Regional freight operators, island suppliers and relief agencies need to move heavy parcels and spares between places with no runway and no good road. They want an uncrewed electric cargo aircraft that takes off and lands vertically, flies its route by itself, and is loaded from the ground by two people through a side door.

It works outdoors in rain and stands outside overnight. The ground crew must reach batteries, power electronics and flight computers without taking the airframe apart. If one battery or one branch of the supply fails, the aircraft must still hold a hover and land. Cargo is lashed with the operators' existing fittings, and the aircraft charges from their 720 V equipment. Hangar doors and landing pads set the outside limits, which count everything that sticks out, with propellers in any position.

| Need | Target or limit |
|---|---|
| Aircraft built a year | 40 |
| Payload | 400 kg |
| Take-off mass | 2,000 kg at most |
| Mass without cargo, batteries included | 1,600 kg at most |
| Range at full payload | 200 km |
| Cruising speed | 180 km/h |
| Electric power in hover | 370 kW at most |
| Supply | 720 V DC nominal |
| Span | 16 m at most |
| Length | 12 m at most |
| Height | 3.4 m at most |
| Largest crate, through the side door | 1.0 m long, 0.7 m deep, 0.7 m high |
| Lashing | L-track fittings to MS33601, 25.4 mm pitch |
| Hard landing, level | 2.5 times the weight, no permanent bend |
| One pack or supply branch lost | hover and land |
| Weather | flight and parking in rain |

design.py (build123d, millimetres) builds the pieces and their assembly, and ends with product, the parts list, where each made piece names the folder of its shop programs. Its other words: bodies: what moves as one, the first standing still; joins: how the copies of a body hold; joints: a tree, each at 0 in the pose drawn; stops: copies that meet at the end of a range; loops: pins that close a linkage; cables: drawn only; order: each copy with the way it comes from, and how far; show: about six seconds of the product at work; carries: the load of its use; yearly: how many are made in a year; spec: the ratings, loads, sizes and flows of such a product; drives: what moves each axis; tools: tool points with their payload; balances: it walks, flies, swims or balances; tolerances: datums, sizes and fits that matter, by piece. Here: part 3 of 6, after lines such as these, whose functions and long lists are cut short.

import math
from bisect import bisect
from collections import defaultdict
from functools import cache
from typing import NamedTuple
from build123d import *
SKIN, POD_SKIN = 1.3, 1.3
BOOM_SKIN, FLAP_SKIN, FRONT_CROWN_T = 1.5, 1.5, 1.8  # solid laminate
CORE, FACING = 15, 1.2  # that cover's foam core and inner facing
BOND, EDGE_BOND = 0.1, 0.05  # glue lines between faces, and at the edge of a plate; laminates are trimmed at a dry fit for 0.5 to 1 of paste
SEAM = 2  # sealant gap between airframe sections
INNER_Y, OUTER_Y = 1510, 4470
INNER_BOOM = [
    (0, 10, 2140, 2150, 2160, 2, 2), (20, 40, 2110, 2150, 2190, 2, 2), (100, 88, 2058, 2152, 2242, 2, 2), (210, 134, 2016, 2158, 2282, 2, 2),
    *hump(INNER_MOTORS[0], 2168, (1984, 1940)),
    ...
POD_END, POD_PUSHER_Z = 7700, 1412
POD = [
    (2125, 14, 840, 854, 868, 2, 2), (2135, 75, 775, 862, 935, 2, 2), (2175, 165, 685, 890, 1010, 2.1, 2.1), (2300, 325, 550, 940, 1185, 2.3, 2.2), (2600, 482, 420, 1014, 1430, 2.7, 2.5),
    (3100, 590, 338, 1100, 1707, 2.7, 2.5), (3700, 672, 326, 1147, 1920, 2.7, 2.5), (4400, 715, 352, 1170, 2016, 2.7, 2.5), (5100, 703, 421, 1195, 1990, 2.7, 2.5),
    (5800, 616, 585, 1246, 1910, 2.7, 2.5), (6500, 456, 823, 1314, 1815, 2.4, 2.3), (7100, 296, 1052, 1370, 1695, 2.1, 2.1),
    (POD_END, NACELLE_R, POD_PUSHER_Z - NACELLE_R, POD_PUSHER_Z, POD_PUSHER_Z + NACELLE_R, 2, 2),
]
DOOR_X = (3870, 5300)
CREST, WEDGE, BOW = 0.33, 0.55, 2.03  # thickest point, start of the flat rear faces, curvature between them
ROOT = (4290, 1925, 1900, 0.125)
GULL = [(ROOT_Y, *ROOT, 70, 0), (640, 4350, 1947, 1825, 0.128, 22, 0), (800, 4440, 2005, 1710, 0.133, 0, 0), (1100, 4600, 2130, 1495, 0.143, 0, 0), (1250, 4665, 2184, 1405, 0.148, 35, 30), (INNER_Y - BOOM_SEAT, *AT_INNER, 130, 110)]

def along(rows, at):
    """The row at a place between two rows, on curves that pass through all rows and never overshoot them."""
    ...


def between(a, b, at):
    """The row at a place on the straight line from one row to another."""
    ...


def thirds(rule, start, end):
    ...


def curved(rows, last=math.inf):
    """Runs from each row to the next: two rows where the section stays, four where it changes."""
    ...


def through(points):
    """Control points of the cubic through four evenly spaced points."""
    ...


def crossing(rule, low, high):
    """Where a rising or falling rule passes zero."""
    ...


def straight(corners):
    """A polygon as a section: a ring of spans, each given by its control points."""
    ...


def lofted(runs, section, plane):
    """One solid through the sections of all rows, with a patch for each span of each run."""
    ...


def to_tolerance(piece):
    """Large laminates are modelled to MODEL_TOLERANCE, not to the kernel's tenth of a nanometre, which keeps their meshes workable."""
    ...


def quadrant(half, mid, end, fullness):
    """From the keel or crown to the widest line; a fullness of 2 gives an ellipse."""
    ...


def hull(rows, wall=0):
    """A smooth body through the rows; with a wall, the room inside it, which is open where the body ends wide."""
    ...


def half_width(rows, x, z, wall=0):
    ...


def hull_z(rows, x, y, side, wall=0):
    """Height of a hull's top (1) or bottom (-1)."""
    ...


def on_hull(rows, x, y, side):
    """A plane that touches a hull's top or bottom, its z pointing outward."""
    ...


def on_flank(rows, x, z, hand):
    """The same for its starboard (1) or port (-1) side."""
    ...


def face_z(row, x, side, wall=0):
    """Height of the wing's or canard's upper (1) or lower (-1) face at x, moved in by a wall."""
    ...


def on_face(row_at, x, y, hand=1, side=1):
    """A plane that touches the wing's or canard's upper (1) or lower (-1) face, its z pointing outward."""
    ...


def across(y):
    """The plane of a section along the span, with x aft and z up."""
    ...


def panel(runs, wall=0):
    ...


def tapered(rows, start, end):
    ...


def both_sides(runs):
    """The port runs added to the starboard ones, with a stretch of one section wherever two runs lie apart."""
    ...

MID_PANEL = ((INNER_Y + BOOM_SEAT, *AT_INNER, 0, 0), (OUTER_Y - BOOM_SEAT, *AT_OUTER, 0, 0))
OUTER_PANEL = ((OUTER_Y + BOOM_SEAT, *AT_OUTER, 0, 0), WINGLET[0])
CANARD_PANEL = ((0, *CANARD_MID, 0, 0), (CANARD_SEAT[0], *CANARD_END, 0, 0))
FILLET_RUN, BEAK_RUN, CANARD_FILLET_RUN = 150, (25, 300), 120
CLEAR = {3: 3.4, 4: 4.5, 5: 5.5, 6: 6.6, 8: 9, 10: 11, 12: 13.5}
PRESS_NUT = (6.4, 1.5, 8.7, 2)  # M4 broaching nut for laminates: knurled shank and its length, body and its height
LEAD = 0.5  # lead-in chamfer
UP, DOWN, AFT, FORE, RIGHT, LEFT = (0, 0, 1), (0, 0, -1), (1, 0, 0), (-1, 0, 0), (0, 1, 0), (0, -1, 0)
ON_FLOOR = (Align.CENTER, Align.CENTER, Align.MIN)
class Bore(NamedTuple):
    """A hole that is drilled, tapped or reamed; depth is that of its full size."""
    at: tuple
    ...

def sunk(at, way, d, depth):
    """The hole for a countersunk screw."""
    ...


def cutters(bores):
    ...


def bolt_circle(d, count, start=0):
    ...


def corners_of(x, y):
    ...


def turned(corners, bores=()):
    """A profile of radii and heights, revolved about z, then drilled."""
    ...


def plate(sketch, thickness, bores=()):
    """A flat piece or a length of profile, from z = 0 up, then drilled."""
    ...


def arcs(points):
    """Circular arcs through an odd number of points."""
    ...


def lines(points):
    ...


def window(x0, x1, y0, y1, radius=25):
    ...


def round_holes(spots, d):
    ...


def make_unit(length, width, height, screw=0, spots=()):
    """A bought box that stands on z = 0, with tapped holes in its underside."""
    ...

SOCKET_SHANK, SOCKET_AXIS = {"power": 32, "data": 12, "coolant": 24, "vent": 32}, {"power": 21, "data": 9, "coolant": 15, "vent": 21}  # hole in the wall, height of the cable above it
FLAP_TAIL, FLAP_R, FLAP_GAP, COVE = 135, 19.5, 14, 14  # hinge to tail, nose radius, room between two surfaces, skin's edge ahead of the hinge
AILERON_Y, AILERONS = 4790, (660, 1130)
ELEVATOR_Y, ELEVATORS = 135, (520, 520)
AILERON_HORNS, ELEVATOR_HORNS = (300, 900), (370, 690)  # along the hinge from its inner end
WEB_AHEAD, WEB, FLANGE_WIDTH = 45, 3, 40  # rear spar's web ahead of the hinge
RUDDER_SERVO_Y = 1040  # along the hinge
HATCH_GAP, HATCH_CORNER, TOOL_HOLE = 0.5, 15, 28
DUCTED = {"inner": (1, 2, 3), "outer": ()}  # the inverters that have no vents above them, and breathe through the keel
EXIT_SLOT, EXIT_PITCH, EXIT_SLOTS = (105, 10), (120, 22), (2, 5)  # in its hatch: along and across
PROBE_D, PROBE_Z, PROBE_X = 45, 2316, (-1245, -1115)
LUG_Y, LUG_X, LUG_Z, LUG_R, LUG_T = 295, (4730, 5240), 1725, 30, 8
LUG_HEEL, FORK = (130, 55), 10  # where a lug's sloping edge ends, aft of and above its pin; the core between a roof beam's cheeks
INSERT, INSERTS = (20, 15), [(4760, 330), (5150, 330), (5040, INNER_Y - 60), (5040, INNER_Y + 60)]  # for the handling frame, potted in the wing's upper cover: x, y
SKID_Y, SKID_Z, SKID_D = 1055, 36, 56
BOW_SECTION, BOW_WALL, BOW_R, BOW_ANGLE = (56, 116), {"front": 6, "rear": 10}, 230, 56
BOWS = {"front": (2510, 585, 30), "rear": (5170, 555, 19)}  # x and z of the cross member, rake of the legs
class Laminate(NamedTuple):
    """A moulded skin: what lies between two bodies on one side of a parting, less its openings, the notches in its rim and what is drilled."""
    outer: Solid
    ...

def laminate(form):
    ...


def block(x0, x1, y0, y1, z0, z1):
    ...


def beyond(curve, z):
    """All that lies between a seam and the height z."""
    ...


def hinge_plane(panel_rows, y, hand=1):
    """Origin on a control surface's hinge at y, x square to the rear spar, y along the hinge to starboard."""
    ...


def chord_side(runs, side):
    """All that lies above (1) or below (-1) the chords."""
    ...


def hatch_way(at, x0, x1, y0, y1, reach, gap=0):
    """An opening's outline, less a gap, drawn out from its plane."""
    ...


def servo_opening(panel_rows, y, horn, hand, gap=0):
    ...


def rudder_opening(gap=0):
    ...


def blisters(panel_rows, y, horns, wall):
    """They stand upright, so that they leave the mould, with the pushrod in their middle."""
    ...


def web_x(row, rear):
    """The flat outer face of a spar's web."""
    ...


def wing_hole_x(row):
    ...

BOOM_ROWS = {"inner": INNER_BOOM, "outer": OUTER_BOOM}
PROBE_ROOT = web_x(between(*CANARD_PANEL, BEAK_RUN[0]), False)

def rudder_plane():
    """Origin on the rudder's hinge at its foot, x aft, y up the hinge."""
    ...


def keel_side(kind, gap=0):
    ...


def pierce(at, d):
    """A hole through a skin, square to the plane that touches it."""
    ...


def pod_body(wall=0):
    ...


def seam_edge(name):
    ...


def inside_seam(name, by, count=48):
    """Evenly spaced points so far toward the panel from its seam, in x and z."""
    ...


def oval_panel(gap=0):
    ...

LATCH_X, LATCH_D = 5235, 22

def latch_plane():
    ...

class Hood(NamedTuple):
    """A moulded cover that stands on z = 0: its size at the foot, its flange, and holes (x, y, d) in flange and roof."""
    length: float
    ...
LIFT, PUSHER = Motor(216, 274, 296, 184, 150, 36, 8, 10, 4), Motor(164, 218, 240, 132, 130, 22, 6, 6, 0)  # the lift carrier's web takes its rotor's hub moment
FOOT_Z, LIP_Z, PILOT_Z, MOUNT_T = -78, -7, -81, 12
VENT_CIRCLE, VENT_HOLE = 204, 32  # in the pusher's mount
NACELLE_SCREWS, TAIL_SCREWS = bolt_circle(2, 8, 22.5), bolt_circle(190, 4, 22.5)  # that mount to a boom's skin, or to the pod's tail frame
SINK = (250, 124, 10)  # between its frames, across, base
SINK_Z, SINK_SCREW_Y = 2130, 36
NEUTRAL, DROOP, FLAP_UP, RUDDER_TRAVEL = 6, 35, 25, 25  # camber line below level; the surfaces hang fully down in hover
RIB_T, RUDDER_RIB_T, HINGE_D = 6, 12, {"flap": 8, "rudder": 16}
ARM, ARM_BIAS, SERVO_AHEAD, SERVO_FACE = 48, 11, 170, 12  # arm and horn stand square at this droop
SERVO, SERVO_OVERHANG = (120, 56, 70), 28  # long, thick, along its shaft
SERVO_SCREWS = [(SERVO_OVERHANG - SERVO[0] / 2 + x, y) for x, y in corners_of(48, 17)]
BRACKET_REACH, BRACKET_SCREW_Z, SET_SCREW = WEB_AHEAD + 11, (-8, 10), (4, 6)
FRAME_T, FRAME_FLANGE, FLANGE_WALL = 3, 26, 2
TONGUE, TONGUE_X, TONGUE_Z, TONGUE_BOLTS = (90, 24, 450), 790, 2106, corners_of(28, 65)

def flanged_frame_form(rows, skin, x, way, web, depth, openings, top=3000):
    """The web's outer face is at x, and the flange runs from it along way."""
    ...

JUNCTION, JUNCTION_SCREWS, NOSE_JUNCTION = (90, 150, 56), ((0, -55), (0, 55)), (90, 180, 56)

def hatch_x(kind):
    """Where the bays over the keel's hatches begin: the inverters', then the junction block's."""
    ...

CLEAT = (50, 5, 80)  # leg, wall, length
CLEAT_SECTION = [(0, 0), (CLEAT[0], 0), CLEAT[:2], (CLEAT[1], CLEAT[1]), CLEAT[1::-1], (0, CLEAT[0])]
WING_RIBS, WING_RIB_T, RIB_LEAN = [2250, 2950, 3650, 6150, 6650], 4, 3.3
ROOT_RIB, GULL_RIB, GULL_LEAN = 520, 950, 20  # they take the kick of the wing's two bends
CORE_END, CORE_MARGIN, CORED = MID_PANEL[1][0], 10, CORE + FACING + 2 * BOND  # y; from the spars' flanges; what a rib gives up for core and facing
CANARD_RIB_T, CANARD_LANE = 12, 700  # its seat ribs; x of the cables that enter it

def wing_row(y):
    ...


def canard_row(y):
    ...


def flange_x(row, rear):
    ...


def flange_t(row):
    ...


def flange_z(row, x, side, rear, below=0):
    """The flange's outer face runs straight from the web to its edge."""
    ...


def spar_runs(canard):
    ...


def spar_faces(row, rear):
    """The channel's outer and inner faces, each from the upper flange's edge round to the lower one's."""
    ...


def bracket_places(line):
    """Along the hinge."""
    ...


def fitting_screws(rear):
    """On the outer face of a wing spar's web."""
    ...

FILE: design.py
def spar_bores(canard, rear):
    """The leads of the air-data head and of the link aerial pass through the canard's webs, and the boom fittings' screws through the wing's; the rear ones take the hinge brackets' nuts."""
    row, line, into = canard_row(BEAK_RUN[0]), "canard" if canard else "wing", FORE if rear else AFT
    x, hinges = web_x(row, rear), {hand: hinge_plane(*HINGE_LINES[line][:2], hand) for hand in (1, -1) if rear}
    bores = [Bore((x, 0, mid_height(row, x) if rear else PROBE_Z), into, AIR_LINE, WEB + 2)] if canard else [Bore(at, into, CLEAR[8], WEB + 2) for at in fitting_screws(rear)]
    return bores + [Bore(tuple(at.from_local_coords((1 - WEB_AHEAD, hand * s, z))), tuple(-at.x_dir), PRESS_NUT[0], WEB + 2) for hand, at in hinges.items() for s in bracket_places(line) for z in BRACKET_SCREW_Z]


@cache
def make_spar(canard, rear):
    with BuildPart() as spar:
        add(lofted(spar_runs(canard), lambda row: straight(spar_faces(row, rear)[0] + spar_faces(row, rear)[1][::-1]), across))
        add(cutters(spar_bores(canard, rear)), mode=Mode.SUBTRACT)
    return to_tolerance(spar.part)


COVER_LAYERS = {"core": (SKIN + BOND, SKIN + BOND + CORE), "facing": (SKIN + CORED - FACING, SKIN + CORED)}  # depths under the wing's upper face


def layer_runs():
    return both_sides([*curved(GULL), tapered(MID_PANEL, MID_PANEL[0][0], CORE_END)])


def layer_face(row, depth, inset=0):
    """Spans from the front spar's flange to the rear one's."""
    knots = [flange_x(row, False) + CORE_MARGIN + inset, row[1] + CREST * row[3], row[1] + WEDGE * row[3], flange_x(row, True) - CORE_MARGIN - inset]
    return [through(thirds(lambda x: (x, face_z(row, x, 1, depth)), a, b)) for a, b in zip(knots, knots[1:])]


def layer_faces(row, name):
    """Its upper and lower face; the edges between them are drafted."""
    top, bottom = COVER_LAYERS[name]
    return layer_face(row, top, 0.1 * (bottom - top)), layer_face(row, bottom)


def layer_bores(name):
    return [Bore((x, hand * y, face_z(wing_row(y), x, 1)), DOWN, INSERT[0] + 2 * BOND, SKIN + CORE + 3) for x, y in INSERTS for hand in (1, -1) if name == "core"]


@cache
def make_cover_layer(name):
    """Core and facing make the wing's upper skin a sandwich between the spars, from one outer boom to the other."""
    def section(row):
        upper, lower = layer_faces(row, name)
        return [*upper, [upper[-1][-1], lower[-1][-1]], *(span[::-1] for span in lower[::-1]), [lower[0][0], upper[0][0]]]

    with BuildPart() as layer:
        add(lofted(layer_runs(), section, across))
        if name == "core":
            add(cutters(layer_bores(name)), mode=Mode.SUBTRACT)
    return to_tolerance(layer.part)


def rib_plane(y, row_at):
    """Upright, but square to the skins in the wing's rising root and in its outer panel."""
    lean = GULL_LEAN if y == GULL_RIB else RIB_LEAN * (y > OUTER_PANEL[0][0])
    return Plane((0, y, row_at(y)[2]), x_dir=AFT, z_dir=(0, -1, -math.tan(math.radians(lean))))


def rib_edge(row_at, at, x, side, surface, thickness):
    """How far a flat rib reaches toward a surface, at its own x."""
    def miss(v, w):
        p = at.from_local_coords((x, v, w))
        return p.Z - surface(row_at(p.Y), p.X)
    return x, side * min(side * crossing(lambda v: miss(v, w), -300, 300) for w in (0, thickness))


def rib_outline(row_at, at, thickness=RIB_T, spars=True, cored=False, web_bond=EDGE_BOND):
    """Between the skins, or the lower skin and the upper cover's facing, with a tongue that runs between each spar's flanges up to its web."""
    def station(rule, side, w=thickness / 2):
        x, v, span = 0, 0, (-8000, 8000) if at.x_dir.X > 0.9999 else (-900, 100)
        for _ in range(1 + 2 * (abs(at.z_dir.Z) > 0.01)):
            x = crossing(lambda x: (p := at.from_local_coords((x, v, w))).X - rule(row_at(p.Y)), *span)
            v = rib_edge(row_at, at, x, side, lambda row, x: face_z(row, x, side, SKIN + flange_t(row)), thickness)[1]
        return x

    edges, ends = [], []
    for side in (1, -1):
        share = lambda s: station(lambda row: row[1] + s * row[3], side)
        start, end = (station(lambda row: flange_x(row, False), side) + 4, station(lambda row: flange_x(row, True), side) - 4) if spars else (share(0.16), share(0.72))
        knots = [start, (start + share(CREST)) / 2, share(CREST), *([share(WEDGE)] if share(WEDGE) < end - 5 else []), end]
        places = [x for a, b in zip(knots, knots[1:]) for x in (a, (a + b) / 2)] + [end]
        skin = [rib_edge(row_at, at, x, side, lambda row, x: face_z(row, x, side, SKIN + EDGE_BOND + CORED * (cored and side > 0)), thickness) for x in places]
        tongues = [[skin[0]], [skin[-1]]]
        for rear in (False, True) * spars:
            inward = -1 if rear else 1
            tip = inward * max(inward * station(lambda row: web_x(row, rear) + inward * (WEB + web_bond), side, w) for w in (0, thickness))
            tongues[rear] += [rib_edge(row_at, at, x, side, lambda row, x: flange_z(row, x, side, rear, flange_t(row) + EDGE_BOND), thickness) for x in (tongues[rear][0][0], tip)]
        edges += arcs(skin) + lines(tongues[0]) + lines(tongues[1])
        ends.append([tongue[-1] for tongue in tongues])
    return Face(Wire(edges + [Edge.make_line(a, b) for a, b in zip(*ends)]))


def mid_height(row, x):
    return (face_z(row, x, 1) + face_z(row, x, -1)) / 2


def hole_z(row, x):
    return mid_height(row, x) - CORED / 2 * (row[0] < CORE_END)


def lighten(row):
    """Three round holes between the spars; the cables take the middle one, and at the root the last."""
    step = (web_x(row, True) - web_x(row, False)) / 4
    for x in (wing_hole_x(row) + k * step for k in (-1, 0, 1)):
        round_holes([(x, hole_z(row, x) - row[2])], round(min(0.6 * (face_z(row, x, 1) - face_z(row, x, -1) - CORED * (row[0] < CORE_END)), 0.75 * step)))


@cache
def make_wing_rib(y):
    with BuildSketch() as shape:
        add(rib_outline(wing_row, rib_plane(y, wing_row), WING_RIB_T, cored=y < CORE_END, web_bond=1 if y == GULL_RIB else EDGE_BOND))
        lighten(wing_row(y))
    return plate(shape.sketch, WING_RIB_T)


PIN_D, ECCENTRIC, LUG_BUSH = 16, (26, 1.5), (22, 30, 2)  # the rear lugs' bush and its throw; the forks' bushes: outside, flange, its thickness
LUG_PLAY = (FORK - LUG_T) / 2 + BOND  # to each side, as the wing comes down
LUG_BORES = [Bore((x, LUG_Z - ROOT[1] + up, LUG_T), DOWN, d, LUG_T, "ream") for x, up, d in zip(LUG_X, (0, ECCENTRIC[1]), (PIN_D, ECCENTRIC[0] + 0.05))]
ECCENTRIC_BORES = (Bore((0, -ECCENTRIC[1], LUG_T), DOWN, PIN_D, LUG_T, "ream"),)  # turned to the forks' measured pitch, then bonded


@cache
def make_lug_bush():
    """Goes into a fork's cheek once the wing is down, faced to the length that meets the lug."""
    (d, flange, thick), length = LUG_BUSH, ROOF_BEAM[0] + LUG_PLAY
    return turned([(PIN_D / 2, -length), (d / 2 - LEAD, -length), (d / 2, LEAD - length), (d / 2, 0), (flange / 2, 0), (flange / 2, thick), (PIN_D / 2 + LEAD, thick), (PIN_D / 2, thick - LEAD)])


def lug_shape(x, z, grow=0):
    """About its pin at x, z; it widens into the rib."""
    r, (heel, rise) = LUG_R + grow, LUG_HEEL
    turn = math.atan2(rise, heel) - math.acos(LUG_R / math.hypot(heel, rise))
    rim = [(x + r * math.cos(a), z + r * math.sin(a)) for a in (-math.pi, (turn - math.pi) / 2, turn)]
    corners = [rim[2], (x + heel + grow * math.cos(turn), z + rise + grow * math.sin(turn)), (x + heel, z + 100), (x - r, z + 100), rim[0]]
    return Face(Wire(arcs(rim) + lines(corners)))


@cache
def make_lug_cleat():
    """An angle that carries a lug rib's load into a spar's web, or a beam's into a frame of the pod."""
    return plate(Face(Wire.make_polygon(CLEAT_SECTION)), CLEAT[2])


@cache
def make_lug_rib():
    """A root rib whose two lugs reach down through the skin to the pod's roof beams."""
    with BuildSketch() as shape:
        add(rib_outline(wing_row, rib_plane(LUG_Y + LUG_T, wing_row), LUG_T, cored=True))
        for x in LUG_X:
            add(lug_shape(x, LUG_Z - ROOT[1]))
        lighten(wing_row(LUG_Y))
    return plate(shape.sketch, LUG_T, LUG_BORES)


@cache
def make_canard_rib(y):
    row, thickness = canard_row(y), CANARD_RIB_T if y < INNER_Y else RIB_T
    with BuildSketch() as shape:
        add(rib_outline(canard_row, rib_plane(y, canard_row), thickness, y < INNER_Y))
        with Locations((TONGUE_X, TONGUE_Z + TONGUE[1] / 2 - row[2])):
            Rectangle(TONGUE[0] + 2 * BOND, TONGUE[1] + 2 * BOND, mode=Mode.SUBTRACT)
        if y < INNER_Y:
            round_holes([(CANARD_LANE, mid_height(row, CANARD_LANE) - row[2])], 22)
    return plate(shape.sketch, thickness)


SERVO_AT = (-SERVO_AHEAD * math.cos(math.radians(NEUTRAL)), SERVO_AHEAD * math.sin(math.radians(NEUTRAL)))  # x and z from the hinge
SERVO_LANE = (-112, 12)
HINGE_LINES = {"wing": (OUTER_PANEL, AILERON_Y, AILERONS, AILERON_HORNS), "canard": (CANARD_PANEL, ELEVATOR_Y, ELEVATORS, ELEVATOR_HORNS)}


def hinge_rod_length(line):
    return sum(HINGE_LINES[line][2]) + 3 * FLAP_GAP - 2


def servo_rib_plane(line, k, hand=1):
    panel_rows, y, _, horns = HINGE_LINES[line]
    hinge = hinge_plane(panel_rows, y, hand)
    return Plane(hinge.from_local_coords((0, hand * (horns[k] - SERVO_FACE - SERVO[2]) + RIB_T * (hand < 0))), x_dir=hinge.x_dir, z_dir=-hinge.y_dir)


@cache
def make_servo_rib(line, k):
    with BuildSketch() as shape:
        add(rib_outline(lambda y: between(*HINGE_LINES[line][0], y), servo_rib_plane(line, k)))
        round_holes([SERVO_LANE], 24)
        round_holes([(Pos(*SERVO_AT) * Rot(0, 0, -NEUTRAL) * Pos(x, y)).position for x, y in SERVO_SCREWS], CLEAR[5])
    return plate(shape.sketch, RIB_T)


PROBE_WALL, PLUG_DEPTH, PLUG_FLANGE, PITOT_D, AIR_LINE = 2, 50, (48, 4), 28, 12
PROBE_LENGTH = PROBE_ROOT - BOND - PLUG_FLANGE[1] - PROBE_X[1]


@cache
def make_probe_tube():
    with BuildSketch() as section:
        Circle(PROBE_D / 2)
        Circle(PROBE_D / 2 - PROBE_WALL, mode=Mode.SUBTRACT)
    return plate(section.sketch, PROBE_LENGTH)


def plug_profile():
    r, flange = PROBE_D / 2 - PROBE_WALL - BOND / 2, PLUG_FLANGE[0] / 2
    return [(flange, -PLUG_FLANGE[1]), (flange, 0), (r, 0), (r, PLUG_DEPTH - 1), (r - 1, PLUG_DEPTH)]


@cache
def make_probe_plug():
    return turned([(AIR_LINE / 2, -PLUG_FLANGE[1]), *plug_profile(), (AIR_LINE / 2, PLUG_DEPTH)])


@cache
def make_pitot():
    r, length = PROBE_D / 2 - PROBE_WALL - BOND / 2, PROBE_X[1] - PROBE_X[0]
    return turned([(0, -30), (r, -30), (r, 0), (PROBE_D / 2, 0), (PITOT_D / 2, 30), (PITOT_D / 2, length - 30), (4, length), (2, length), (2, length - 40), (0, length - 40)])


# ---------------------------------------------------------------- the pod's structure

POD_WEB, POD_FLANGE, UNDER_WING = 3.5, 35, 1765
GEAR_WEB = 5  # of the rear cargo frame, which takes the rear bow's load from the keel beams
KEEL_BEAM, KEEL_BEAM_Y, KEEL_BEAM_X, FLOOR_Z = (12, 110), 140, (2370, 5385), 720
RAIL, RAIL_Y, RAIL_BOLT_Y = (30, 50, 10, 4), 390, 408  # wide, deep, flange, web
INNER_RAIL = 180  # the upper and rear decks have a second pair of rails this much further in
DECKS = {"lower": (2880, FLOOR_Z), "upper": (2880, 1095), "rear": (5350, 900)}  # where the rails begin, and their top
DECK_RAIL, PACK_X, PACK_BOLT_X = 795, (214, 581), 150  # along a rail
ROOF_BEAM, ROOF_BEAM_X, ROOF_BEAM_Z, ROOF_BEAM_BELLY = (4, 90), (3645, 5380), 1640, 1555  # it is deepest under the front pin
ROOF_BEAM_Y = (LUG_Y - LUG_PLAY - ROOF_BEAM[0], LUG_Y + LUG_T + LUG_PLAY + ROOF_BEAM[0])  # its two outer faces
FLOOR, FLOOR_X = (1690, 940, 4), 3667
TRACK, TRACK_PITCH, TRACK_HOLE, TRACK_SCREWS = (32, 12, 1651), 25.4, 20, range(0, 65, 4)  # L-track, MS33601, with a screw in every fourth opening
# x of the web's outer face, the way the flange runs, windows (half width, from, to), and the beams that pass through
POD_FRAMES = {
    "nose": (2380, 1, [(230, 780, 1130)], ["keel"]),
    "battery": (2895, 1, [(350, 760, 1010), (440, 1120, 1330), (250, 1380, 1500), (240, 470, 580)], ["keel", "lower", "upper"]),
    "front cargo": (3655, 1, [(350, 760, 1010), (520, 1120, 1400), (260, 1450, 1760), (330, 430, 580)], ["keel", "lower", "upper", "roof"]),
    "rear cargo": (5370, -1, [(350, 750, 840), (520, 940, 1190), (260, 1570, 1730), (85, 600, 690)], ["keel", "lower", "rear", "roof"]),
    "rear": (6130, -1, [(400, 940, 1400), (260, 1450, 1690), (130, 750, 860)], ["rear"]),
    "inverter": (6130 + SINK[0] + POD_WEB, -1, [(320, 1040, 1400), (200, 1450, 1680), (120, 870, 980)], []),
    "tail": (POD_END + FOOT_Z - MOUNT_T - BOND, -1, [], []),
}
DOOR_AXIS, DOOR_RIB_Z, DOOR_PLATE, DOOR_TRAVEL, DOOR_PIN = (3915, -655), (1000, 1300), 8, 80, (10, 16)
DOOR_HINGE, DOOR_PLAY = (20, 36, 10), 1  # housing across and long, shaft; its collar between arm and rib
DOOR_ARM_Z = (DOOR_RIB_Z[0] - DOOR_PLATE - DOOR_PLAY, DOOR_RIB_Z[1] + DOOR_PLATE + DOOR_PLAY)
ARM_FOOT, STRIKER_FOOT = (55, 105), (-640, -590)  # y of the feet: from the door's axis, and outright
POD_SINK_Z, NOSE_JUNCTION_Y, NOSE_JUNCTION_Z = 1420, 105, 1065
BOX_AT, BOX_FEET = (290, 1380), corners_of(200, 125)
INLET, INLET_AT, COOLANT_AT = (80, 80, 40), (610, 1330), (600, 1450)  # the charging inlets and the ground cooler's couplings, inside the hold
# The panels that come off: the way each faces, and its screws on each frame's flange, by z on the side and by y above and below
PANEL_SCREWS = {
    "Starboard panel": (RIGHT, {"battery": (720, 1000, 1290), "front cargo": (650, 990, 1320, 1640), "rear cargo": (790, 1070, 1340, 1610)}),
    "Fore panel": (LEFT, {"battery": (720, 1000, 1290), "front cargo": (650, 1150, 1450, 1640)}),
    "Aft panel": (LEFT, {"rear cargo": (790, 1070, 1340, 1610)}),
    "Nose panel": (UP, {"nose": (-120, 120), "battery": (-400, -140, 140, 400)}),
    "Belly": (DOWN, {"nose": (-200, 200), "battery": (-400, -130, 130, 400), "front cargo": (-480, -160, 160, 480), "rear cargo": (-440, -210, 210, 440), "rear": (-280, 280)}),
}
PANEL_SCREW_X = 20  # from a frame's outer face
# Lands lie behind the seams from frame to frame, half under the skin and half under the panel, which is screwed on to a sealant gasket cast on them
LAND, LAND_T, LAND_SCREW, LAND_PITCH = 24, 1.8, 13, 300  # to each side of the seam; thick; the screws from the seam, and from each other
FORE_BAY, PACK_BAY = (2400, POD_FRAMES["battery"][0] - 1), (POD_FRAMES["battery"][0] + POD_FLANGE + 1, POD_FRAMES["front cargo"][0] - 1)
HOLD_BAY, AFT_BAY = (POD_FRAMES["front cargo"][0] + POD_FLANGE + 1, POD_FRAMES["rear cargo"][0] - POD_FLANGE - 1), (POD_FRAMES["rear cargo"][0] + 1, 6090)
LOW, HIGH, WHOLE = (400, 1100), (1100, 2000), (400, 2000)
# Seam, reach in x and z, and the panel that it carries to starboard and to port
LANDS = {
    "fore": ("oval", FORE_BAY, WHOLE, "Starboard panel", "Fore panel"), "aft": ("oval", AFT_BAY, WHOLE, "Starboard panel", "Aft panel"),
    "upper bay": ("oval", PACK_BAY, HIGH, "Starboard panel", "Fore panel"), "lower bay": ("oval", PACK_BAY, LOW, "Starboard panel", "Fore panel"),
    "upper hold": ("oval", HOLD_BAY, HIGH, "Starboard panel", None), "lower hold": ("oval", HOLD_BAY, LOW, "Starboard panel", None),
    "belly": ("belly", (HOLD_BAY[0], 5050), LOW, "Belly", "Belly"), "nose": ("screen", (PACK_BAY[0], 3500), HIGH, "Nose panel", "Nose panel"),
}


def panel_seats(name, frame):
    """Planes that touch the pod at a panel's screws on one frame, z outward."""
    way, spots = PANEL_SCREWS[name]
    x = POD_FRAMES[frame][0] + POD_FRAMES[frame][1] * PANEL_SCREW_X
    return [on_flank(POD, x, at, way[1]) if way[1] else on_hull(POD, x, at, way[2]) for at in spots.get(frame, ())]


@cache
def land_seats(name, hand):
    """The same on a land."""
    seam, (x0, x1), (z0, z1), *_ = LANDS[name]
    spots = inside_seam(seam, LAND_SCREW, round(seam_edge(seam).length / (LAND_PITCH / 2 if seam == "screen" else LAND_PITCH)))
    return [on_flank(POD, x, z, hand) for x, z in spots if x0 + 20 < x < x1 - 20 and z0 < z < min(z1, along(POD, x)[4] - 25)]


def panel_screws(name):
    on_lands = [at for land, row in LANDS.items() for hand, carried in zip((1, -1), row[3:]) if carried == name for at in land_seats(land, hand)]
    return [at for frame in POD_FRAMES for at in panel_seats(name, frame)] + on_lands


def panel_bores(name):
    return [pierce(at, CLEAR[4]) for at in panel_screws(name)]


def nut_bore(at):
    return Bore(tuple(at.origin), tuple(-at.z_dir), PRESS_NUT[0], POD_SKIN + FLANGE_WALL + 1)


def land_form(name):
    """To starboard; the nose panel's reaches across."""
    seam, (x0, x1), (z0, z1), *_ = LANDS[name]
    bodies, nuts = (pod_body(POD_SKIN + BOND), pod_body(POD_SKIN + BOND + LAND_T)), [nut_bore(at) for hand in (1, -1)[:1 + (name == "nose")] for at in land_seats(name, hand)]
    wide, narrow = (oval_panel(by) if seam == "oval" else beyond(inside_seam(seam, by), 2300 + by if seam == "screen" else 100 - by) for by in (-LAND, LAND))
    if name == "nose":
        return Laminate(*bodies, wide, UP, (narrow, block(1900, x0, -880, 880, 100, 2400)), bores=nuts)
    return Laminate(*bodies, block(2000, 7900, 250, 850, 200, 2200), RIGHT, (narrow,), outline=wide & block(x0, x1, 0, 880, z0, z1), bores=nuts)


@cache
def make_land(name):
    return laminate(land_form(name))


def nut_seat(at, way, thickness=FLANGE_WALL):
    """On the inside of the flange or land under a panel's screw, z inward."""
    wall = POD_SKIN + BOND + thickness
    outside = lambda p: abs(p.Y) - half_width(POD, p.X, p.Z, wall) if way[1] else p.Z - hull_z(POD, p.X, p.Y, way[2], wall)
    depth = crossing(lambda t: outside(at.offset(-t).origin), 0, 2 * wall)
    return Plane(at.offset(-depth - 0.04).origin, z_dir=-at.z_dir)


def rail_insets(beam):
    return (0, INNER_RAIL) if beam in ("upper", "rear") else (0,)


def pod_frame_openings(name):
    x, _, windows, beams = POD_FRAMES[name]
    slots = {"keel": (KEEL_BEAM_Y, KEEL_BEAM[0], FLOOR_Z - KEEL_BEAM[1], KEEL_BEAM[1]), "roof": (ROOF_BEAM_Y[0], ROOF_BEAM_Y[1] - ROOF_BEAM_Y[0], ROOF_BEAM_Z, ROOF_BEAM[1]),
             **{deck: (RAIL_Y, RAIL[0], z - RAIL[1], RAIL[1]) for deck, (_, z) in DECKS.items()}}
    screws = {"front cargo": [(DOOR_AXIS[1] + y, z + DOOR_PLATE / 2, 4) for y in foot_screws(ARM_FOOT) for z in DOOR_ARM_Z],
              "rear cargo": [*((y, striker_z() + DOOR_PLATE / 2, 4) for y in foot_screws(STRIKER_FOOT)),
                             *((hand * y + dy, z + dz, d) for hand in (1, -1) for (y, z), spots, d in ((BOX_AT, BOX_FEET, 5), (INLET_AT, TWO_SCREWS, 4)) for dy, dz in spots)],
              "battery": [(hand * NOSE_JUNCTION_Y + y, NOSE_JUNCTION_Z, 4) for hand in (1, -1) for _, y in JUNCTION_SCREWS],
              "tail": [(y, POD_PUSHER_Z + z, 5) for y, z in TAIL_SCREWS],
              **dict.fromkeys(("rear", "inverter"), [(way * SINK_SCREW_Y, POD_SINK_Z + SINK[2] / 2, 5) for way in (1, -1)])}.get(name, [])
    with BuildSketch() as openings:
        for half, z0, z1 in windows:
            with Locations((0, (z0 + z1) / 2)):
                RectangleRounded(2 * half, z1 - z0, 40)
        for beam in beams:
            y, wide, z, high = slots[beam]
            with Locations(*((hand * (y - inset + wide / 2), z + high / 2) for inset in rail_insets(beam) for hand in (1, -1))):
                Rectangle(wide + 2 * BOND, high + 2 * BOND)
        for y, z, d in screws:
            with Locations((y, z)):
                Circle(CLEAR[d] / 2)
        if name == "rear cargo":
            for (y, z), d in ((INLET_AT, 32), (COOLANT_AT, SOCKET_SHANK["coolant"])):
                with Locations((y, z), (-y, z)):
                    Circle(d / 2)
        if name == "tail":
            with Locations((0, POD_PUSHER_Z)):
                Circle(PUSHER.mount_circle / 2 + 12)
                with PolarLocations(VENT_CIRCLE / 2, 8):
                    Circle(VENT_HOLE / 2)
    return openings.sketch


def foot_screws(foot):
    return foot[0] + 10, foot[1] - 10


def pod_frame_form(name):
    x, way, *_ = POD_FRAMES[name]
    form = flanged_frame_form(POD, POD_SKIN, x, way, GEAR_WEB if name == "rear cargo" else POD_WEB, POD_FLANGE, pod_frame_openings(name), UNDER_WING if ROOT[0] < x < ROOT[0] + ROOT[2] else 3000)
    nuts = [nut_bore(at) for panel_name in PANEL_SCREWS for at in panel_seats(panel_name, name)]
    return form._replace(bores=form.bores + nuts)


@cache
def make_pod_frame(name):
    return laminate(pod_frame_form(name))


def bow_plane(name):
    """Origin in the middle of a skid bow's cross member, x along its section's long axis, y up the plane of its legs."""
    x, z, rake = BOWS[name]
    return Plane((x, 0, z), x_dir=(math.cos(math.radians(rake)), 0, math.sin(math.radians(rake))), z_dir=LEFT)

CLAMP_T, CLAMP_HALF, CLAMP_BOLT_X, CLAMP_GAP, CLAMP_EARS = 20, 84, 72, 6, [(-20 + 47 * k, 105 - 17 * k) for k in range(4)]


@cache
def make_keel_beam():
    (x0, x1), deep = KEEL_BEAM_X, KEEL_BEAM[1]
    with BuildSketch() as shape:
        with Locations(((x0 + x1) / 2, FLOOR_Z - deep / 2)):
            Rectangle(x1 - x0, deep)
        for name, (x, z, rake) in BOWS.items():
            with Locations(Pos(x, z) * Rot(0, 0, rake)):
                SlotOverall(BOW_SECTION[1] + 16, BOW_SECTION[0] + 16, mode=Mode.SUBTRACT)
                round_holes(CLAMP_EARS, CLEAR[12])
        round_holes([(x, FLOOR_Z - deep / 2) for x in (*range(3020, 3600, 130), *range(3780, 5000, 130))], 60)
    return plate(shape.sketch, KEEL_BEAM[0])


ROOF_BEAM_BORES = [Bore((x, LUG_Z, ROOF_BEAM[0]), DOWN, LUG_BUSH[0], ROOF_BEAM[0], "ream") for x in LUG_X]


def roof_beam_shape(core):
    (x0, x1), low, top = ROOF_BEAM_X, ROOF_BEAM_Z, ROOF_BEAM_Z + ROOF_BEAM[1]
    with BuildSketch() as shape:
        Polygon((x0, top), (x0, low), (x0 + 75, low), (LUG_X[0], ROOF_BEAM_BELLY), (x1 - 130, low), (x1, low), (x1, top), align=None)
        for x in LUG_X:
            if core:
                add(lug_shape(x, LUG_Z, 3), mode=Mode.SUBTRACT)
            else:
                with Locations((x, LUG_Z)):
                    Circle(LUG_R)
        round_holes([(x, LUG_Z - 55) for x in (*range(3980, 4600, 100), 4900, 5000)], 46)
    return shape.sketch


@cache
def make_roof_beam():
    """One of the two cheeks that take a wing lug between them."""
    return plate(roof_beam_shape(False), ROOF_BEAM[0], ROOF_BEAM_BORES)


@cache
def make_roof_core():
    """Bonded between the cheeks, so that they cannot buckle sideways."""
    return plate(roof_beam_shape(True), FORK)


ROOF_DECK, ROOF_DECK_X = 4, (HOLD_BAY[0] - POD_FLANGE - 1 + POD_WEB + BOND, AFT_BAY[0] - 1 - GEAR_WEB - BOND)


@cache
def make_roof_deck():
    """A truss, bonded on both roof beams, that takes the wing's side loads to the two cargo frames; it is cut back at the pins."""
    (x0, x1), y = ROOF_DECK_X, ROOF_BEAM_Y[1]
    nodes = [x0 + 40 + k * (x1 - x0 - 80) / 6 for k in range(7)]
    with BuildSketch() as shape:
        with Locations(((x0 + x1) / 2, 0)):
            Rectangle(x1 - x0, 2 * y)
        for x in LUG_X:
            for hand in (1, -1):
                window(x - 45, x + 80, *sorted((hand * (y - 105), hand * (y + 50))), 20)
        for k in range(5):
            half, way = y - (60 if nodes[k + 2] < LUG_X[0] - 100 else 140), (-1) ** k
            Polygon((nodes[k] + 45, -way * half), (nodes[k + 2] - 45, -way * half), (nodes[k + 1], way * (half - 40)), align=None, mode=Mode.SUBTRACT)
        fillet(ShapeList(corner for wire in shape.face().inner_wires() for corner in wire.vertices()), 20)
    return plate(shape.sketch, ROOF_DECK)


PIN_GRIP, PIN_HEAD, PIN_THREAD = ROOF_BEAM_Y[1] - ROOF_BEAM_Y[0] + 2 * LUG_BUSH[2] - 0.2, (26, 8), (12, 21)


def wing_pin_profile():
    """From the threaded end up to the head."""
    (d, length), r, (head, high) = PIN_THREAD, PIN_D / 2 - 0.015, PIN_HEAD
    end = -PIN_GRIP - length
    return [(d / 2 - 1.2, end), (d / 2, end + 1.2), (d / 2, -PIN_GRIP - 3), (4.7, -PIN_GRIP - 3), (4.7, -PIN_GRIP), (r - LEAD, -PIN_GRIP), (r, LEAD - PIN_GRIP), (r, 0), (head / 2, 0), (head / 2, high - 1), (head / 2 - 1, high)]


PIN_TOMMY = [Bore((-PIN_HEAD[0] / 2, 0, PIN_HEAD[1] / 2), AFT, 5, PIN_HEAD[0])]


@cache
def make_wing_pin():
    profile = wing_pin_profile()
    return turned([(0, profile[0][1]), *profile, (0, PIN_HEAD[1])], PIN_TOMMY)


def rail_section():
    """Top at y = 0, about the line of its bolts."""
    wide, deep, flange, web = RAIL
    x0 = RAIL_Y - RAIL_BOLT_Y
    return [(x0, 0), (x0, -deep), (x0 + web, -deep), (x0 + web, -flange), (x0 + wide, -flange), (x0 + wide, 0)]


FLOOR_RAIL = KEEL_BEAM_X[1] - DECKS["lower"][0]
TRACK_X = FLOOR_X + (FLOOR[0] - TRACK[2]) / 2


def track_x(k):
    return TRACK_PITCH * (k + 0.5)


def rail_bores(length, hand=1):
    spots = [(x + way * PACK_BOLT_X, 8) for x in PACK_X for way in (1, -1)] + [(TRACK_X + track_x(k) - DECKS["lower"][0], 6) for k in TRACK_SCREWS if length == FLOOR_RAIL]
    return [Bore((0, 0, x if hand > 0 else length - x), LEFT, d, RAIL[2], "tap") for x, d in spots]


@cache
def make_rail(length, hand=1):
    return plate(Face(Wire.make_polygon(rail_section())), length, rail_bores(length, hand))


@cache
def make_floor():
    with BuildSketch() as shape:
        with Locations((FLOOR_X + FLOOR[0] / 2, 0)):
            RectangleRounded(*FLOOR[:2], 20)
        round_holes([(TRACK_X + track_x(k), hand * RAIL_BOLT_Y) for k in TRACK_SCREWS for hand in (1, -1)], CLEAR[6])
    return plate(shape.sketch, FLOOR[2])


TRACK_SLOT = (10.8, 20.6, 4, 8.5)  # between the lips, under them, its floor, their underside


def track_section():
    (wide, high, _), (mouth, slot, floor, lips) = TRACK, TRACK_SLOT
    half = [(wide / 2, 0), (wide / 2, high), (mouth / 2, high), (mouth / 2, lips), (slot / 2, lips), (slot / 2, floor)]
    return half + [(-x, y) for x, y in half[::-1]]


def track_bores():
    openings = [Bore((0, TRACK[1], track_x(k)), LEFT, TRACK_HOLE, TRACK[1] - TRACK_SLOT[3], blind=True) for k in range(round(TRACK[2] / TRACK_PITCH))]
    return openings + [sunk((0, TRACK_SLOT[2], track_x(k)), LEFT, 6, TRACK_SLOT[2]) for k in TRACK_SCREWS]


@cache
def make_track():
    return plate(Face(Wire.make_polygon(track_section())), TRACK[2], track_bores())


# ---------------------------------------------------------------- cargo door; plates in plan, about the door's axis

HEEL, STOP_PIN_R = (16, 27), 23
STOP_PIN = bolt_circle(2 * STOP_PIN_R, 1, 180 - DOOR_TRAVEL - math.degrees(math.asin((HEEL[0] + DOOR_PIN[0]) / 2 / STOP_PIN_R)))[0]
LATCH_REACH, LATCH_CAM = 20, (55, 22, 6)  # the cam lies this far behind the door's outer face


def door_line(x, z):
    """A glue line inside the door, for a plate that lies level from z up."""
    return x - DOOR_AXIS[0], -min(half_width(POD, x, z + dz, POD_SKIN + BOND) for dz in (0, DOOR_PLATE)) - DOOR_AXIS[1]


DOOR_RIB_BORES = [Bore((0, 0, DOOR_PLATE), DOWN, DOOR_HINGE[2], DOOR_PLATE, "ream")]


@cache
def make_door_rib(k):
    skin = [door_line(DOOR_AXIS[0] + x, DOOR_RIB_Z[k]) for x in range(0, 1201, 100)]
    inside = [(x, y + 36) for x, y in skin[1:-1]][::-1]
    with BuildSketch() as shape:
        with BuildLine():
            add(arcs(skin) + arcs(inside))
            Line(skin[-1], inside[0])
            Polyline(inside[-1], (0, 12), skin[0])
        make_face()
        Circle(12)
        Rectangle(HEEL[1], HEEL[0], align=(Align.MAX, Align.CENTER))
    return plate(shape.sketch, DOOR_PLATE, DOOR_RIB_BORES)


ARM_ROOT = POD_FRAMES["front cargo"][0] + POD_WEB - DOOR_AXIS[0]
POST_END, POST_Y, POST_SCREW_X, POST_HEIGHT = 10, 72, (-215, -110, -5), DOOR_ARM_Z[1] - DOOR_ARM_Z[0] - DOOR_PLATE
DOOR_ARM_BORES = [*(Bore((*at, DOOR_PLATE), DOWN, d, DOOR_PLATE, "ream") for at, d in (((0, 0), DOOR_HINGE[0]), (STOP_PIN, DOOR_PIN[0]))),
                  *(Bore((ARM_ROOT, y, DOOR_PLATE / 2), AFT, 4, 14, "tap", True) for y in foot_screws(ARM_FOOT))]
POST_BORES = [Bore((x, z, DOOR_PLATE / 2), way, 4, 10, "tap", True) for x in POST_SCREW_X for z, way in ((0, RIGHT), (POST_HEIGHT, LEFT))]


@cache
def make_door_arm():
    with BuildSketch() as shape:
        Polygon((ARM_ROOT, ARM_FOOT[0]), (-14, ARM_FOOT[0]), (-14, 0), (14, 0), (26, 24), (26, 85), (ARM_ROOT, ARM_FOOT[1]), align=None)
        Circle(14)
        round_holes([(x, POST_Y) for x in POST_SCREW_X], CLEAR[4])
    return plate(shape.sketch, DOOR_PLATE, DOOR_ARM_BORES)


@cache
def make_door_post():
    """Stands between the two arms and carries the door's weight to the frame."""
    with BuildSketch() as shape:
        Polygon((ARM_ROOT, 0), (POST_END, 0), (POST_END, POST_HEIGHT), (ARM_ROOT, POST_HEIGHT), align=None)
        round_holes([((ARM_ROOT + POST_END) / 2, POST_HEIGHT / 2)], 190)
    return plate(shape.sketch, DOOR_PLATE, POST_BORES)


@cache
def make_hinge_housing():
    """Of a friction hinge; z = 0 is the arm's inner face."""
    (d, length, shaft), edge = DOOR_HINGE, LEAD
    return turned([(0, -length), (d / 2, -length), (d / 2, -edge), (d / 2 - edge, 0), (shaft / 2 + 0.03, 0), (shaft / 2 + 0.03, 4 - length), (0, 4 - length)])


@cache
def make_hinge_shaft():
    r, low, top = DOOR_HINGE[2] / 2, 4.1 - DOOR_HINGE[1], DOOR_PLAY + DOOR_PLATE
    return turned([(0, low), (r, low), (r, 0.05), (r + 3, 0.05), (r + 3, DOOR_PLAY), (r, DOOR_PLAY), (r, top - LEAD), (r - LEAD, top), (0, top)])


def striker_z():
    return round(latch_plane().origin.Z) - DOOR_PLATE / 2


STRIKER_ROOT = POD_FRAMES["rear cargo"][0] - GEAR_WEB - DOOR_AXIS[0]
STRIKER_BORES = [Bore((STRIKER_ROOT, y - DOOR_AXIS[1], DOOR_PLATE / 2), FORE, 4, 14, "tap", True) for y in foot_screws(STRIKER_FOOT)]


@cache
def make_striker():
    """The door shuts against its finger, and the latch's cam turns in behind it."""
    keeper = [(p.X - DOOR_AXIS[0], p.Y - DOOR_AXIS[1]) for p in (latch_plane().from_local_coords((x, 0, 0.1 - LATCH_REACH)) for x in (68, 32))]
    stop = [door_line(x, striker_z()) for x in (LATCH_X + 32, DOOR_X[1] - 3)]
    with BuildSketch() as shape:
        Polygon(*((STRIKER_ROOT, y - DOOR_AXIS[1]) for y in STRIKER_FOOT), (keeper[0][0] + 20, STRIKER_FOOT[1] - DOOR_AXIS[1]), *keeper, *stop, align=None)
    return plate(shape.sketch, DOOR_PLATE, STRIKER_BORES)


@cache
def make_latch_barrel():
    r = LATCH_D / 2
    return turned([(5.05, 0.2 - LATCH_REACH), (r, 0.2 - LATCH_REACH), (r, -POD_SKIN - 3), (r + 4, -POD_SKIN - 3), (r + 4, -POD_SKIN - 0.3), (r, -POD_SKIN - 0.3), (r, 0), (5.05, 0)])


@cache
def make_latch_cam():
    """Spindle with a square socket for the key, and the cam."""
    with BuildPart() as cam:
        add(turned([(0, -LATCH_REACH), (5, -LATCH_REACH), (5, 0.2), (9, 0.2), (8, 3), (0, 3)]))
        with BuildSketch(Plane.XY.offset(-LATCH_REACH)):
            with Locations(((LATCH_CAM[0] - LATCH_CAM[1] / 2) / 2, 0)):
                RectangleRounded(LATCH_CAM[0] + LATCH_CAM[1] / 2, LATCH_CAM[1], 6)
        extrude(amount=-LATCH_CAM[2])
        with Locations((0, 0, 3)):
            Box(6, 6, 12, mode=Mode.SUBTRACT)
    return cam.part


# ---------------------------------------------------------------- skids

SHOE_R, LEG_SHORT, LEG_SOCKET, RUNNER_WALL = SKID_Z, 62, 80, 3  # the legs stop short of the runners' middle
RUNNER_X = (BOWS["front"][0] + 300, BOWS["rear"][0] + 260)
CUFF = (370, 124, 160)  # long and deep at the hull, along the bow


def bow_run(name):
    """Half the cross member's straight length, and the leg's straight length down to the runner's middle."""
    _, z, rake = BOWS[name]
    angle = math.radians(BOW_ANGLE)
    leg = ((z - SKID_Z) / math.cos(math.radians(rake)) - BOW_R * (1 - math.cos(angle))) / math.sin(angle)
    return SKID_Y - BOW_R * math.sin(angle) - leg * math.cos(angle), leg


def flat_oval(grow=0):
    """The bows' section, its long axis along x."""
    with BuildSketch() as section:
        RectangleRounded(BOW_SECTION[1] + 2 * grow, BOW_SECTION[0] + 2 * grow, BOW_SECTION[0] / 2 - 1 + grow)
    return section.face()


@cache
def make_bow(name):
    """In its own plane: x along the section's long axis, y up, z across the aircraft."""
    (half, leg), angle = bow_run(name), math.radians(BOW_ANGLE)
    bend = [(0, BOW_R * (math.cos(a) - 1), half + BOW_R * math.sin(a)) for a in (0, angle / 2, angle)]
    foot = Vector(bend[2]) + Vector(0, -math.sin(angle), math.cos(angle)) * (leg - LEG_SHORT)
    with BuildPart() as bow:
        with BuildLine() as path:
            Line((0, 0, 0), bend[0])
            ThreePointArc(*bend)
            Line(bend[2], foot)
        with BuildSketch():
            add(flat_oval())
            add(flat_oval(-BOW_WALL[name]), mode=Mode.SUBTRACT)
        sweep(path=path.wire())
        mirror(about=Plane.XY)
    return bow.part


def leg_plane(name):
    """On the starboard runner's middle, z up the leg, x along the section's long axis."""
    at, (half, leg), angle = bow_plane(name), bow_run(name), math.radians(BOW_ANGLE)
    foot = at.from_local_coords((0, -BOW_R * (1 - math.cos(angle)) - leg * math.sin(angle), -SKID_Y))
    return Plane(foot, x_dir=at.x_dir, z_dir=at.y_dir * math.sin(angle) + at.z_dir * math.cos(angle))


def ellipse_section(x, long, deep, fullness=2):
    lower, upper = quadrant(long / 2, 0, -deep / 2, fullness), quadrant(long / 2, 0, deep / 2, fullness)[::-1]
    return [[(x + u, v) for u, v in span] for span in (lower, upper, *([(-u, v) for u, v in span[::-1]] for span in (upper, lower)))]


@cache
def make_shoe(name):
    """Joins a starboard leg to its runner and takes the wear; about the point where their middles meet."""
    at = leg_plane(name)
    leg = Plane((0, 0, 0), x_dir=at.x_dir, z_dir=at.z_dir)
    ends = {"front": [(-82, 4), (-76, 18), (-58, 31), (-30, SHOE_R), (150, SHOE_R), (175, SKID_D / 2 + 2)], "rear": [(-165, SKID_D / 2 + 2), (-140, SHOE_R), (95, SHOE_R), (140, 28), (175, 15), (190, 3)]}[name]
    waist = [(2, 0, 110, 46), (LEG_SHORT - 14, 0, 146, 76), (LEG_SHORT + LEG_SOCKET, 0, BOW_SECTION[1] + 18, BOW_SECTION[0] + 18)]
    with BuildPart() as shoe:
        with BuildSketch():
            Polygon((ends[0][0], 0), *ends, (ends[-1][0], 0), align=None)
        revolve(axis=Axis.X)
        add(lofted(curved(waist), lambda row: ellipse_section(*row[1:], 3.4), leg.offset))
        add(Solid.extrude(leg.offset(LEG_SHORT) * flat_oval(BOND), leg.z_dir * 200), mode=Mode.SUBTRACT)
        start = RUNNER_X[name == "rear"] - at.origin.X
        add(Solid.make_cylinder(SKID_D / 2 + BOND, 400, Plane((start, 0, 0), z_dir=AFT if name == "front" else FORE)), mode=Mode.SUBTRACT)
    return to_tolerance(shoe.part)


@cache
def make_runner():
    with BuildSketch() as section:
        Circle(SKID_D / 2)
        Circle(SKID_D / 2 - RUNNER_WALL, mode=Mode.SUBTRACT)
    return plate(section.sketch, RUNNER_X[1] - RUNNER_X[0])


@cache
def make_cuff(name):
    """Fairs the starboard leg into the belly; it slides on from outboard, the leg passing through its slot."""
    (x, z, rake), end = BOWS[name], bow_run(name)[0] - 2
    start = half_width(POD, x - 40, z - 30) - 70
    rows = [(start, 0, *CUFF[:2], 0), (start + 0.55 * (end - start), 0, 0.58 * CUFF[0], 0.76 * CUFF[1], 0.5 * rake), (end, 0, BOW_SECTION[1] + 14, BOW_SECTION[0] + 9, rake)]
    turn = lambda section, a: [[(x + u * math.cos(a) - v * math.sin(a), z + u * math.sin(a) + v * math.cos(a)) for u, v in span] for span in section]
    with BuildSketch() as slot:
        add(flat_oval(BOND))
        Rectangle(BOW_SECTION[1] + 2 * BOND, 200, align=(Align.CENTER, Align.MAX))
    with BuildPart() as cuff:
        add(lofted(curved(rows), lambda row: turn(ellipse_section(*row[1:4], 2 + 1.2 * row[4] / rake), math.radians(row[4])), across))
        add(hull(POD, -SEAM / 2), mode=Mode.SUBTRACT)
        add(Solid.extrude(bow_plane(name) * slot.face(), (0, 900, 0)), mode=Mode.SUBTRACT)
    return to_tolerance(cuff.part)


def clamp_bores(upper):
    if not upper:
        return [Bore((x, -CLAMP_GAP / 2, CLAMP_T / 2), LEFT, CLEAR[8], 20) for x in (-CLAMP_BOLT_X, CLAMP_BOLT_X)]
    return [*(Bore((x, CLAMP_GAP / 2, CLAMP_T / 2), RIGHT, 8, 20, "tap", True) for x in (-CLAMP_BOLT_X, CLAMP_BOLT_X)), *(Bore((x, y, CLAMP_T), DOWN, CLEAR[12], CLAMP_T) for x, y in CLAMP_EARS)]


@cache
def make_bow_clamp(upper):
    """The saddle on each face of a keel beam, or its cap."""
    slit = CLAMP_GAP / 2
    half = [(CLAMP_HALF, slit), (CLAMP_HALF, 20 + slit), (64, 20 + slit), (62, 44), (44, 57)]
    saddle = [(-CLAMP_HALF, slit), (100, slit), (146, 40), (138, 76), (-10, 130), (-42, 118), (-CLAMP_HALF, 40)]
    with BuildSketch() as shape:
        Polygon(*(saddle if upper else [(-x, -y) for x, y in half] + [(x, -y) for x, y in half[::-1]]), align=None)
        add(flat_oval(), mode=Mode.SUBTRACT)
    return plate(shape.sketch, CLAMP_T, clamp_bores(upper))


# ---------------------------------------------------------------- hatches over inverters and servos

HATCH_BLOCK, HATCH_SCREW, HATCH_BOSS, BOSS_WALL = (16, 20, 14), 10, 9, 2  # out from the frame or rib, along it, high; its screw from the frame or rib; the boss under the screw's head, and the least wall there
KEEL_HATCH = (90, 72)  # past each end of a heat sink, half width
SERVO_BLOCK_X, RUDDER_BLOCK_X = (-225, -177), (-115, 44)
HATCH_BLOCK_BORES = [Bore((HATCH_BLOCK[0] / 2 - HATCH_SCREW, 0, 0), UP, 3, HATCH_BLOCK[2], "tap")]


@cache
def make_hatch_block():
    with BuildSketch() as section:
        Rectangle(*HATCH_BLOCK[:2])
    return plate(section.sketch, HATCH_BLOCK[2], HATCH_BLOCK_BORES)


def hatch_seat(touching, away):
    """A screw's place on the skin: z outward and along its frame or rib, x away from that; with the depth at which its block clears the skin."""
    away = Vector(away)
    lean = touching.z_dir.dot(away)
    return Plane(touching.origin, x_dir=away, z_dir=touching.z_dir - away * lean), (BOSS_WALL + HATCH_SCREW * abs(lean)) / math.sqrt(1 - lean**2) + 0.6


def hatch_form(outer, inner, side, pull, outline, seats):
    """Inside, a flat boss under each screw lands on its block."""
    bosses = [Solid.make_cone(HATCH_BOSS / 2, (HATCH_BOSS + depth) / 2, depth, at.offset(-depth)).transform_geometry(Matrix()) for at, depth in seats]
    return Laminate(outer, inner.cut(*bosses), side, pull, outline=outline, bores=[sunk(at.origin, -at.z_dir, 3, depth + 0.5) for at, depth in seats])


def keel_opening(x, gap=0):
    past, half = KEEL_HATCH
    return hatch_way(Plane.XY.offset(1750), x - past, x + SINK[0] + past, -half, half, 350, gap)


def keel_seats(kind, k):
    x, out = hatch_x(kind)[k], FRAME_T + BOND + HATCH_SCREW
    return [hatch_seat(on_hull(BOOM_ROWS[kind], at, 0, -1), way) for at, way in ((x - out, FORE), (x + SINK[0] + out, AFT))]


def exit_slots(x):
    """An inverter's warm air leaves by them."""
    with BuildSketch(Plane.XY.offset(1750)) as slots:
        with Locations((x + SINK[0] / 2, 0)):
            with GridLocations(*EXIT_PITCH, *EXIT_SLOTS):
                SlotOverall(*EXIT_SLOT)
    return tuple(Solid.extrude(face, (0, 0, 350)) for face in slots.sketch.faces())


def keel_hatch_form(kind, k):
    """It bears on the edges of its two frames."""
    form = hatch_form(hull(BOOM_ROWS[kind]), hull(BOOM_ROWS[kind], BOOM_SKIN + EDGE_BOND), keel_side(kind), DOWN, keel_opening(hatch_x(kind)[k], HATCH_GAP), keel_seats(kind, k))
    return form._replace(openings=exit_slots(hatch_x(kind)[k])) if k in DUCTED[kind] else form


@cache
def make_keel_hatch(kind, k):
    return laminate(keel_hatch_form(kind, k))


def servo_seats(line, k):
    panel_rows, y, _, horns = HINGE_LINES[line]
    hinge, s = hinge_plane(panel_rows, y, 1), horns[k] - SERVO_FACE - SERVO[2] - RIB_T - BOND - HATCH_SCREW
    row_at, seats = lambda y: between(*panel_rows, y), []
    for x in SERVO_BLOCK_X:
        point = lambda z: hinge.from_local_coords((x, s, z))
        p = point(crossing(lambda z: point(z).Z - face_z(row_at(point(z).Y), point(z).X, -1), -60, 0))
        seats.append(hatch_seat(on_face(row_at, p.X, p.Y, side=-1), -hinge.y_dir))
    return seats


def servo_hatch_form(line, k):
    """To starboard; it carries the middle of the blister."""
    panel_rows, y, _, horns = HINGE_LINES[line]
    runs = [tapered(panel_rows, y + horns[k] - 300, y + horns[k] + 200)]
    outer, inner = (panel(runs, wall).fuse(blisters(panel_rows, y, [horns[k]], wall)[0]) for wall in (0, SKIN))
    return hatch_form(outer, inner, chord_side(runs, -1), DOWN, servo_opening(panel_rows, y, horns[k], 1, HATCH_GAP), servo_seats(line, k))


@cache
def make_servo_hatch(line, k):
    return laminate(servo_hatch_form(line, k))


def rudder_seats():
    points = [rudder_plane().from_local_coords((x, RUDDER_SERVO_Y + SERVO[2] - BOND - HATCH_SCREW)) for x in RUDDER_BLOCK_X]
    return [hatch_seat(on_flank(INNER_BOOM, p.X, p.Z, -1), -rudder_plane().y_dir) for p in points]


def rudder_hatch_form():
    """In the inboard side of the starboard boom."""
    return hatch_form(hull(INNER_BOOM), hull(INNER_BOOM, BOOM_SKIN), block(8000, 9100, -BOND, -400, 1800, 2400), LEFT, rudder_opening(HATCH_GAP), rudder_seats())


@cache
def make_rudder_hatch():
    return laminate(rudder_hatch_form())


# ---------------------------------------------------------------- batteries, distribution and avionics

PACK_BASE, CELL_MODULE, MODULE_Y = (358, 850, 5), (300, 165, 245), [-291 + 167 * k for k in range(4)]
TERMINAL_X, MODULE_FEET = 125, corners_of(135, 60)
PACK_POCKET = (236, 157, 12, 3.5)  # under each module, between its feet: long, wide, corner, deep
PACK_SCREWS = [(x, y) for x in (-170, 170) for y in (-360, 0, 360)]
BAY_Y, BMS, BMS_X, BMS_SCREWS, STANDOFF = 336, (110, 64), -88, corners_of(50, 27), (4.2, 10)
BMS_PLUGS = {"bus": (-22, 24), "contactor": (24, 24), "cells": (-12, -26), "fuse": (12, -26)}
CONTACTOR, FUSE, TWO_SCREWS = (70, 60, 75), (70, 40, 44), ((-22, 0), (22, 0))
PACK_UNITS = {"Pack fuse": (12, BAY_Y - 21), "Precharge unit": (12, BAY_Y + 23), "Contactor": (100, BAY_Y)}
PACK_SOCKETS = {"power": (60, BAY_Y, 90), "coolant": (0, BAY_Y, 90), "data": (-60, BAY_Y, 90), "vent": (0, -BAY_Y, 270)}  # x, y, the way the cable or hose leaves
PACK_UNIT_SCREWS = [(x + dx, y) for x, y in PACK_UNITS.values() for dx, _ in TWO_SCREWS]
MODULE_SCREWS = [(x, y + dy) for y in MODULE_Y for x, dy in MODULE_FEET]
PACK_HOOD = Hood(326, 772, 268, (354, 798), (*((x, y, CLEAR[5]) for x, y in PACK_SCREWS), *((x, y, SOCKET_SHANK[kind]) for kind, (x, y, _) in PACK_SOCKETS.items())), drilled=True)  # lined with mica
PACK_BORES = [*(Bore((x, y, PACK_BASE[2]), DOWN, 5, PACK_BASE[2], "tap") for x, y in PACK_SCREWS), *(Bore((BMS_X + x, BAY_Y + y, PACK_BASE[2]), DOWN, STANDOFF[0], PACK_BASE[2]) for x, y in BMS_SCREWS),
              *(sunk((x, y, 0), UP, d, PACK_BASE[2]) for spots, d in ((PACK_UNIT_SCREWS, 4), (MODULE_SCREWS, 6)) for x, y in spots)]


@cache
def make_pack_base():
    with BuildSketch() as shape:
        RectangleRounded(*PACK_BASE[:2], 10)
        round_holes(corners_of(PACK_BOLT_X, RAIL_BOLT_Y), CLEAR[8])
    with BuildPart() as base:
        add(plate(shape.sketch, PACK_BASE[2], PACK_BORES))
        with BuildSketch(Plane.XY.offset(PACK_BASE[2])):
            with Locations(*((0, y) for y in MODULE_Y)):
                RectangleRounded(*PACK_POCKET[:3])
        extrude(amount=-PACK_POCKET[3], mode=Mode.SUBTRACT)
    return base.part


@cache
def make_cell_module():
    """Pouch cells and a cooling plate between end plates, which are tapped from below; two terminals on top."""
    with BuildPart() as module:
        add(make_unit(*CELL_MODULE, 6, tuple(MODULE_FEET)))
        with Locations(*((way * TERMINAL_X, 0, CELL_MODULE[2]) for way in (1, -1))):
            Box(24, 30, 6, align=ON_FLOOR)
    return module.part


BOX_BASE, BOX_SCREWS = (540, 300, 6), [(x, y) for x in (-260, 260) for y in (-130, 0, 130)]
BUS_BAR, BUS_BAR_Y, BUS_SCREW_X, BUS_LUGS = (480, 30, 5), -110, 228, [30 * (k - 6.5) for k in range(14)]  # the minus bar, with a screw for each way
FUSE_BLOCK, FUSE_BLOCKS, FUSE_POSTS = (156, 56, 46), [(x, -5) for x in (-165, 0, 165)], [(25 * (k - 2.5), 0) for k in range(6)]  # one for each pack's bus
MONITOR_AT, INSULATORS = (0, -62), [(way * BUS_SCREW_X, BUS_BAR_Y) for way in (1, -1)]
BOX_SOCKETS = [(34 * (k - 6.5), 100 if k % 2 else 30) for k in range(14)]
BOX_HOOD = Hood(504, 280, 92, (536, 296), (*((x, y, CLEAR[5]) for x, y in BOX_SCREWS), *((x, y, SOCKET_SHANK["power"]) for x, y in BOX_SOCKETS), (*MONITOR_AT, SOCKET_SHANK["data"])), drilled=True)
BOX_UNIT_SCREWS = [(x + dx, y) for x, y in (*FUSE_BLOCKS, MONITOR_AT) for dx, _ in TWO_SCREWS]
BUS_BORES = [Bore((x, 0, BUS_BAR[2]), DOWN, 6, BUS_BAR[2], "tap") for x in BUS_LUGS]
BOX_BORES = [*(Bore((x, y, BOX_BASE[2]), DOWN, d, BOX_BASE[2], "tap") for spots, d in ((BOX_SCREWS, 5), (BOX_FEET, 5)) for x, y in spots),
             *(sunk((x, y, 0), UP, d, BOX_BASE[2]) for spots, d in ((BOX_UNIT_SCREWS, 4), (INSULATORS, 6)) for x, y in spots)]


@cache
def make_box_base():
    with BuildSketch() as shape:
        RectangleRounded(*BOX_BASE[:2], 10)
    return plate(shape.sketch, BOX_BASE[2], BOX_BORES)
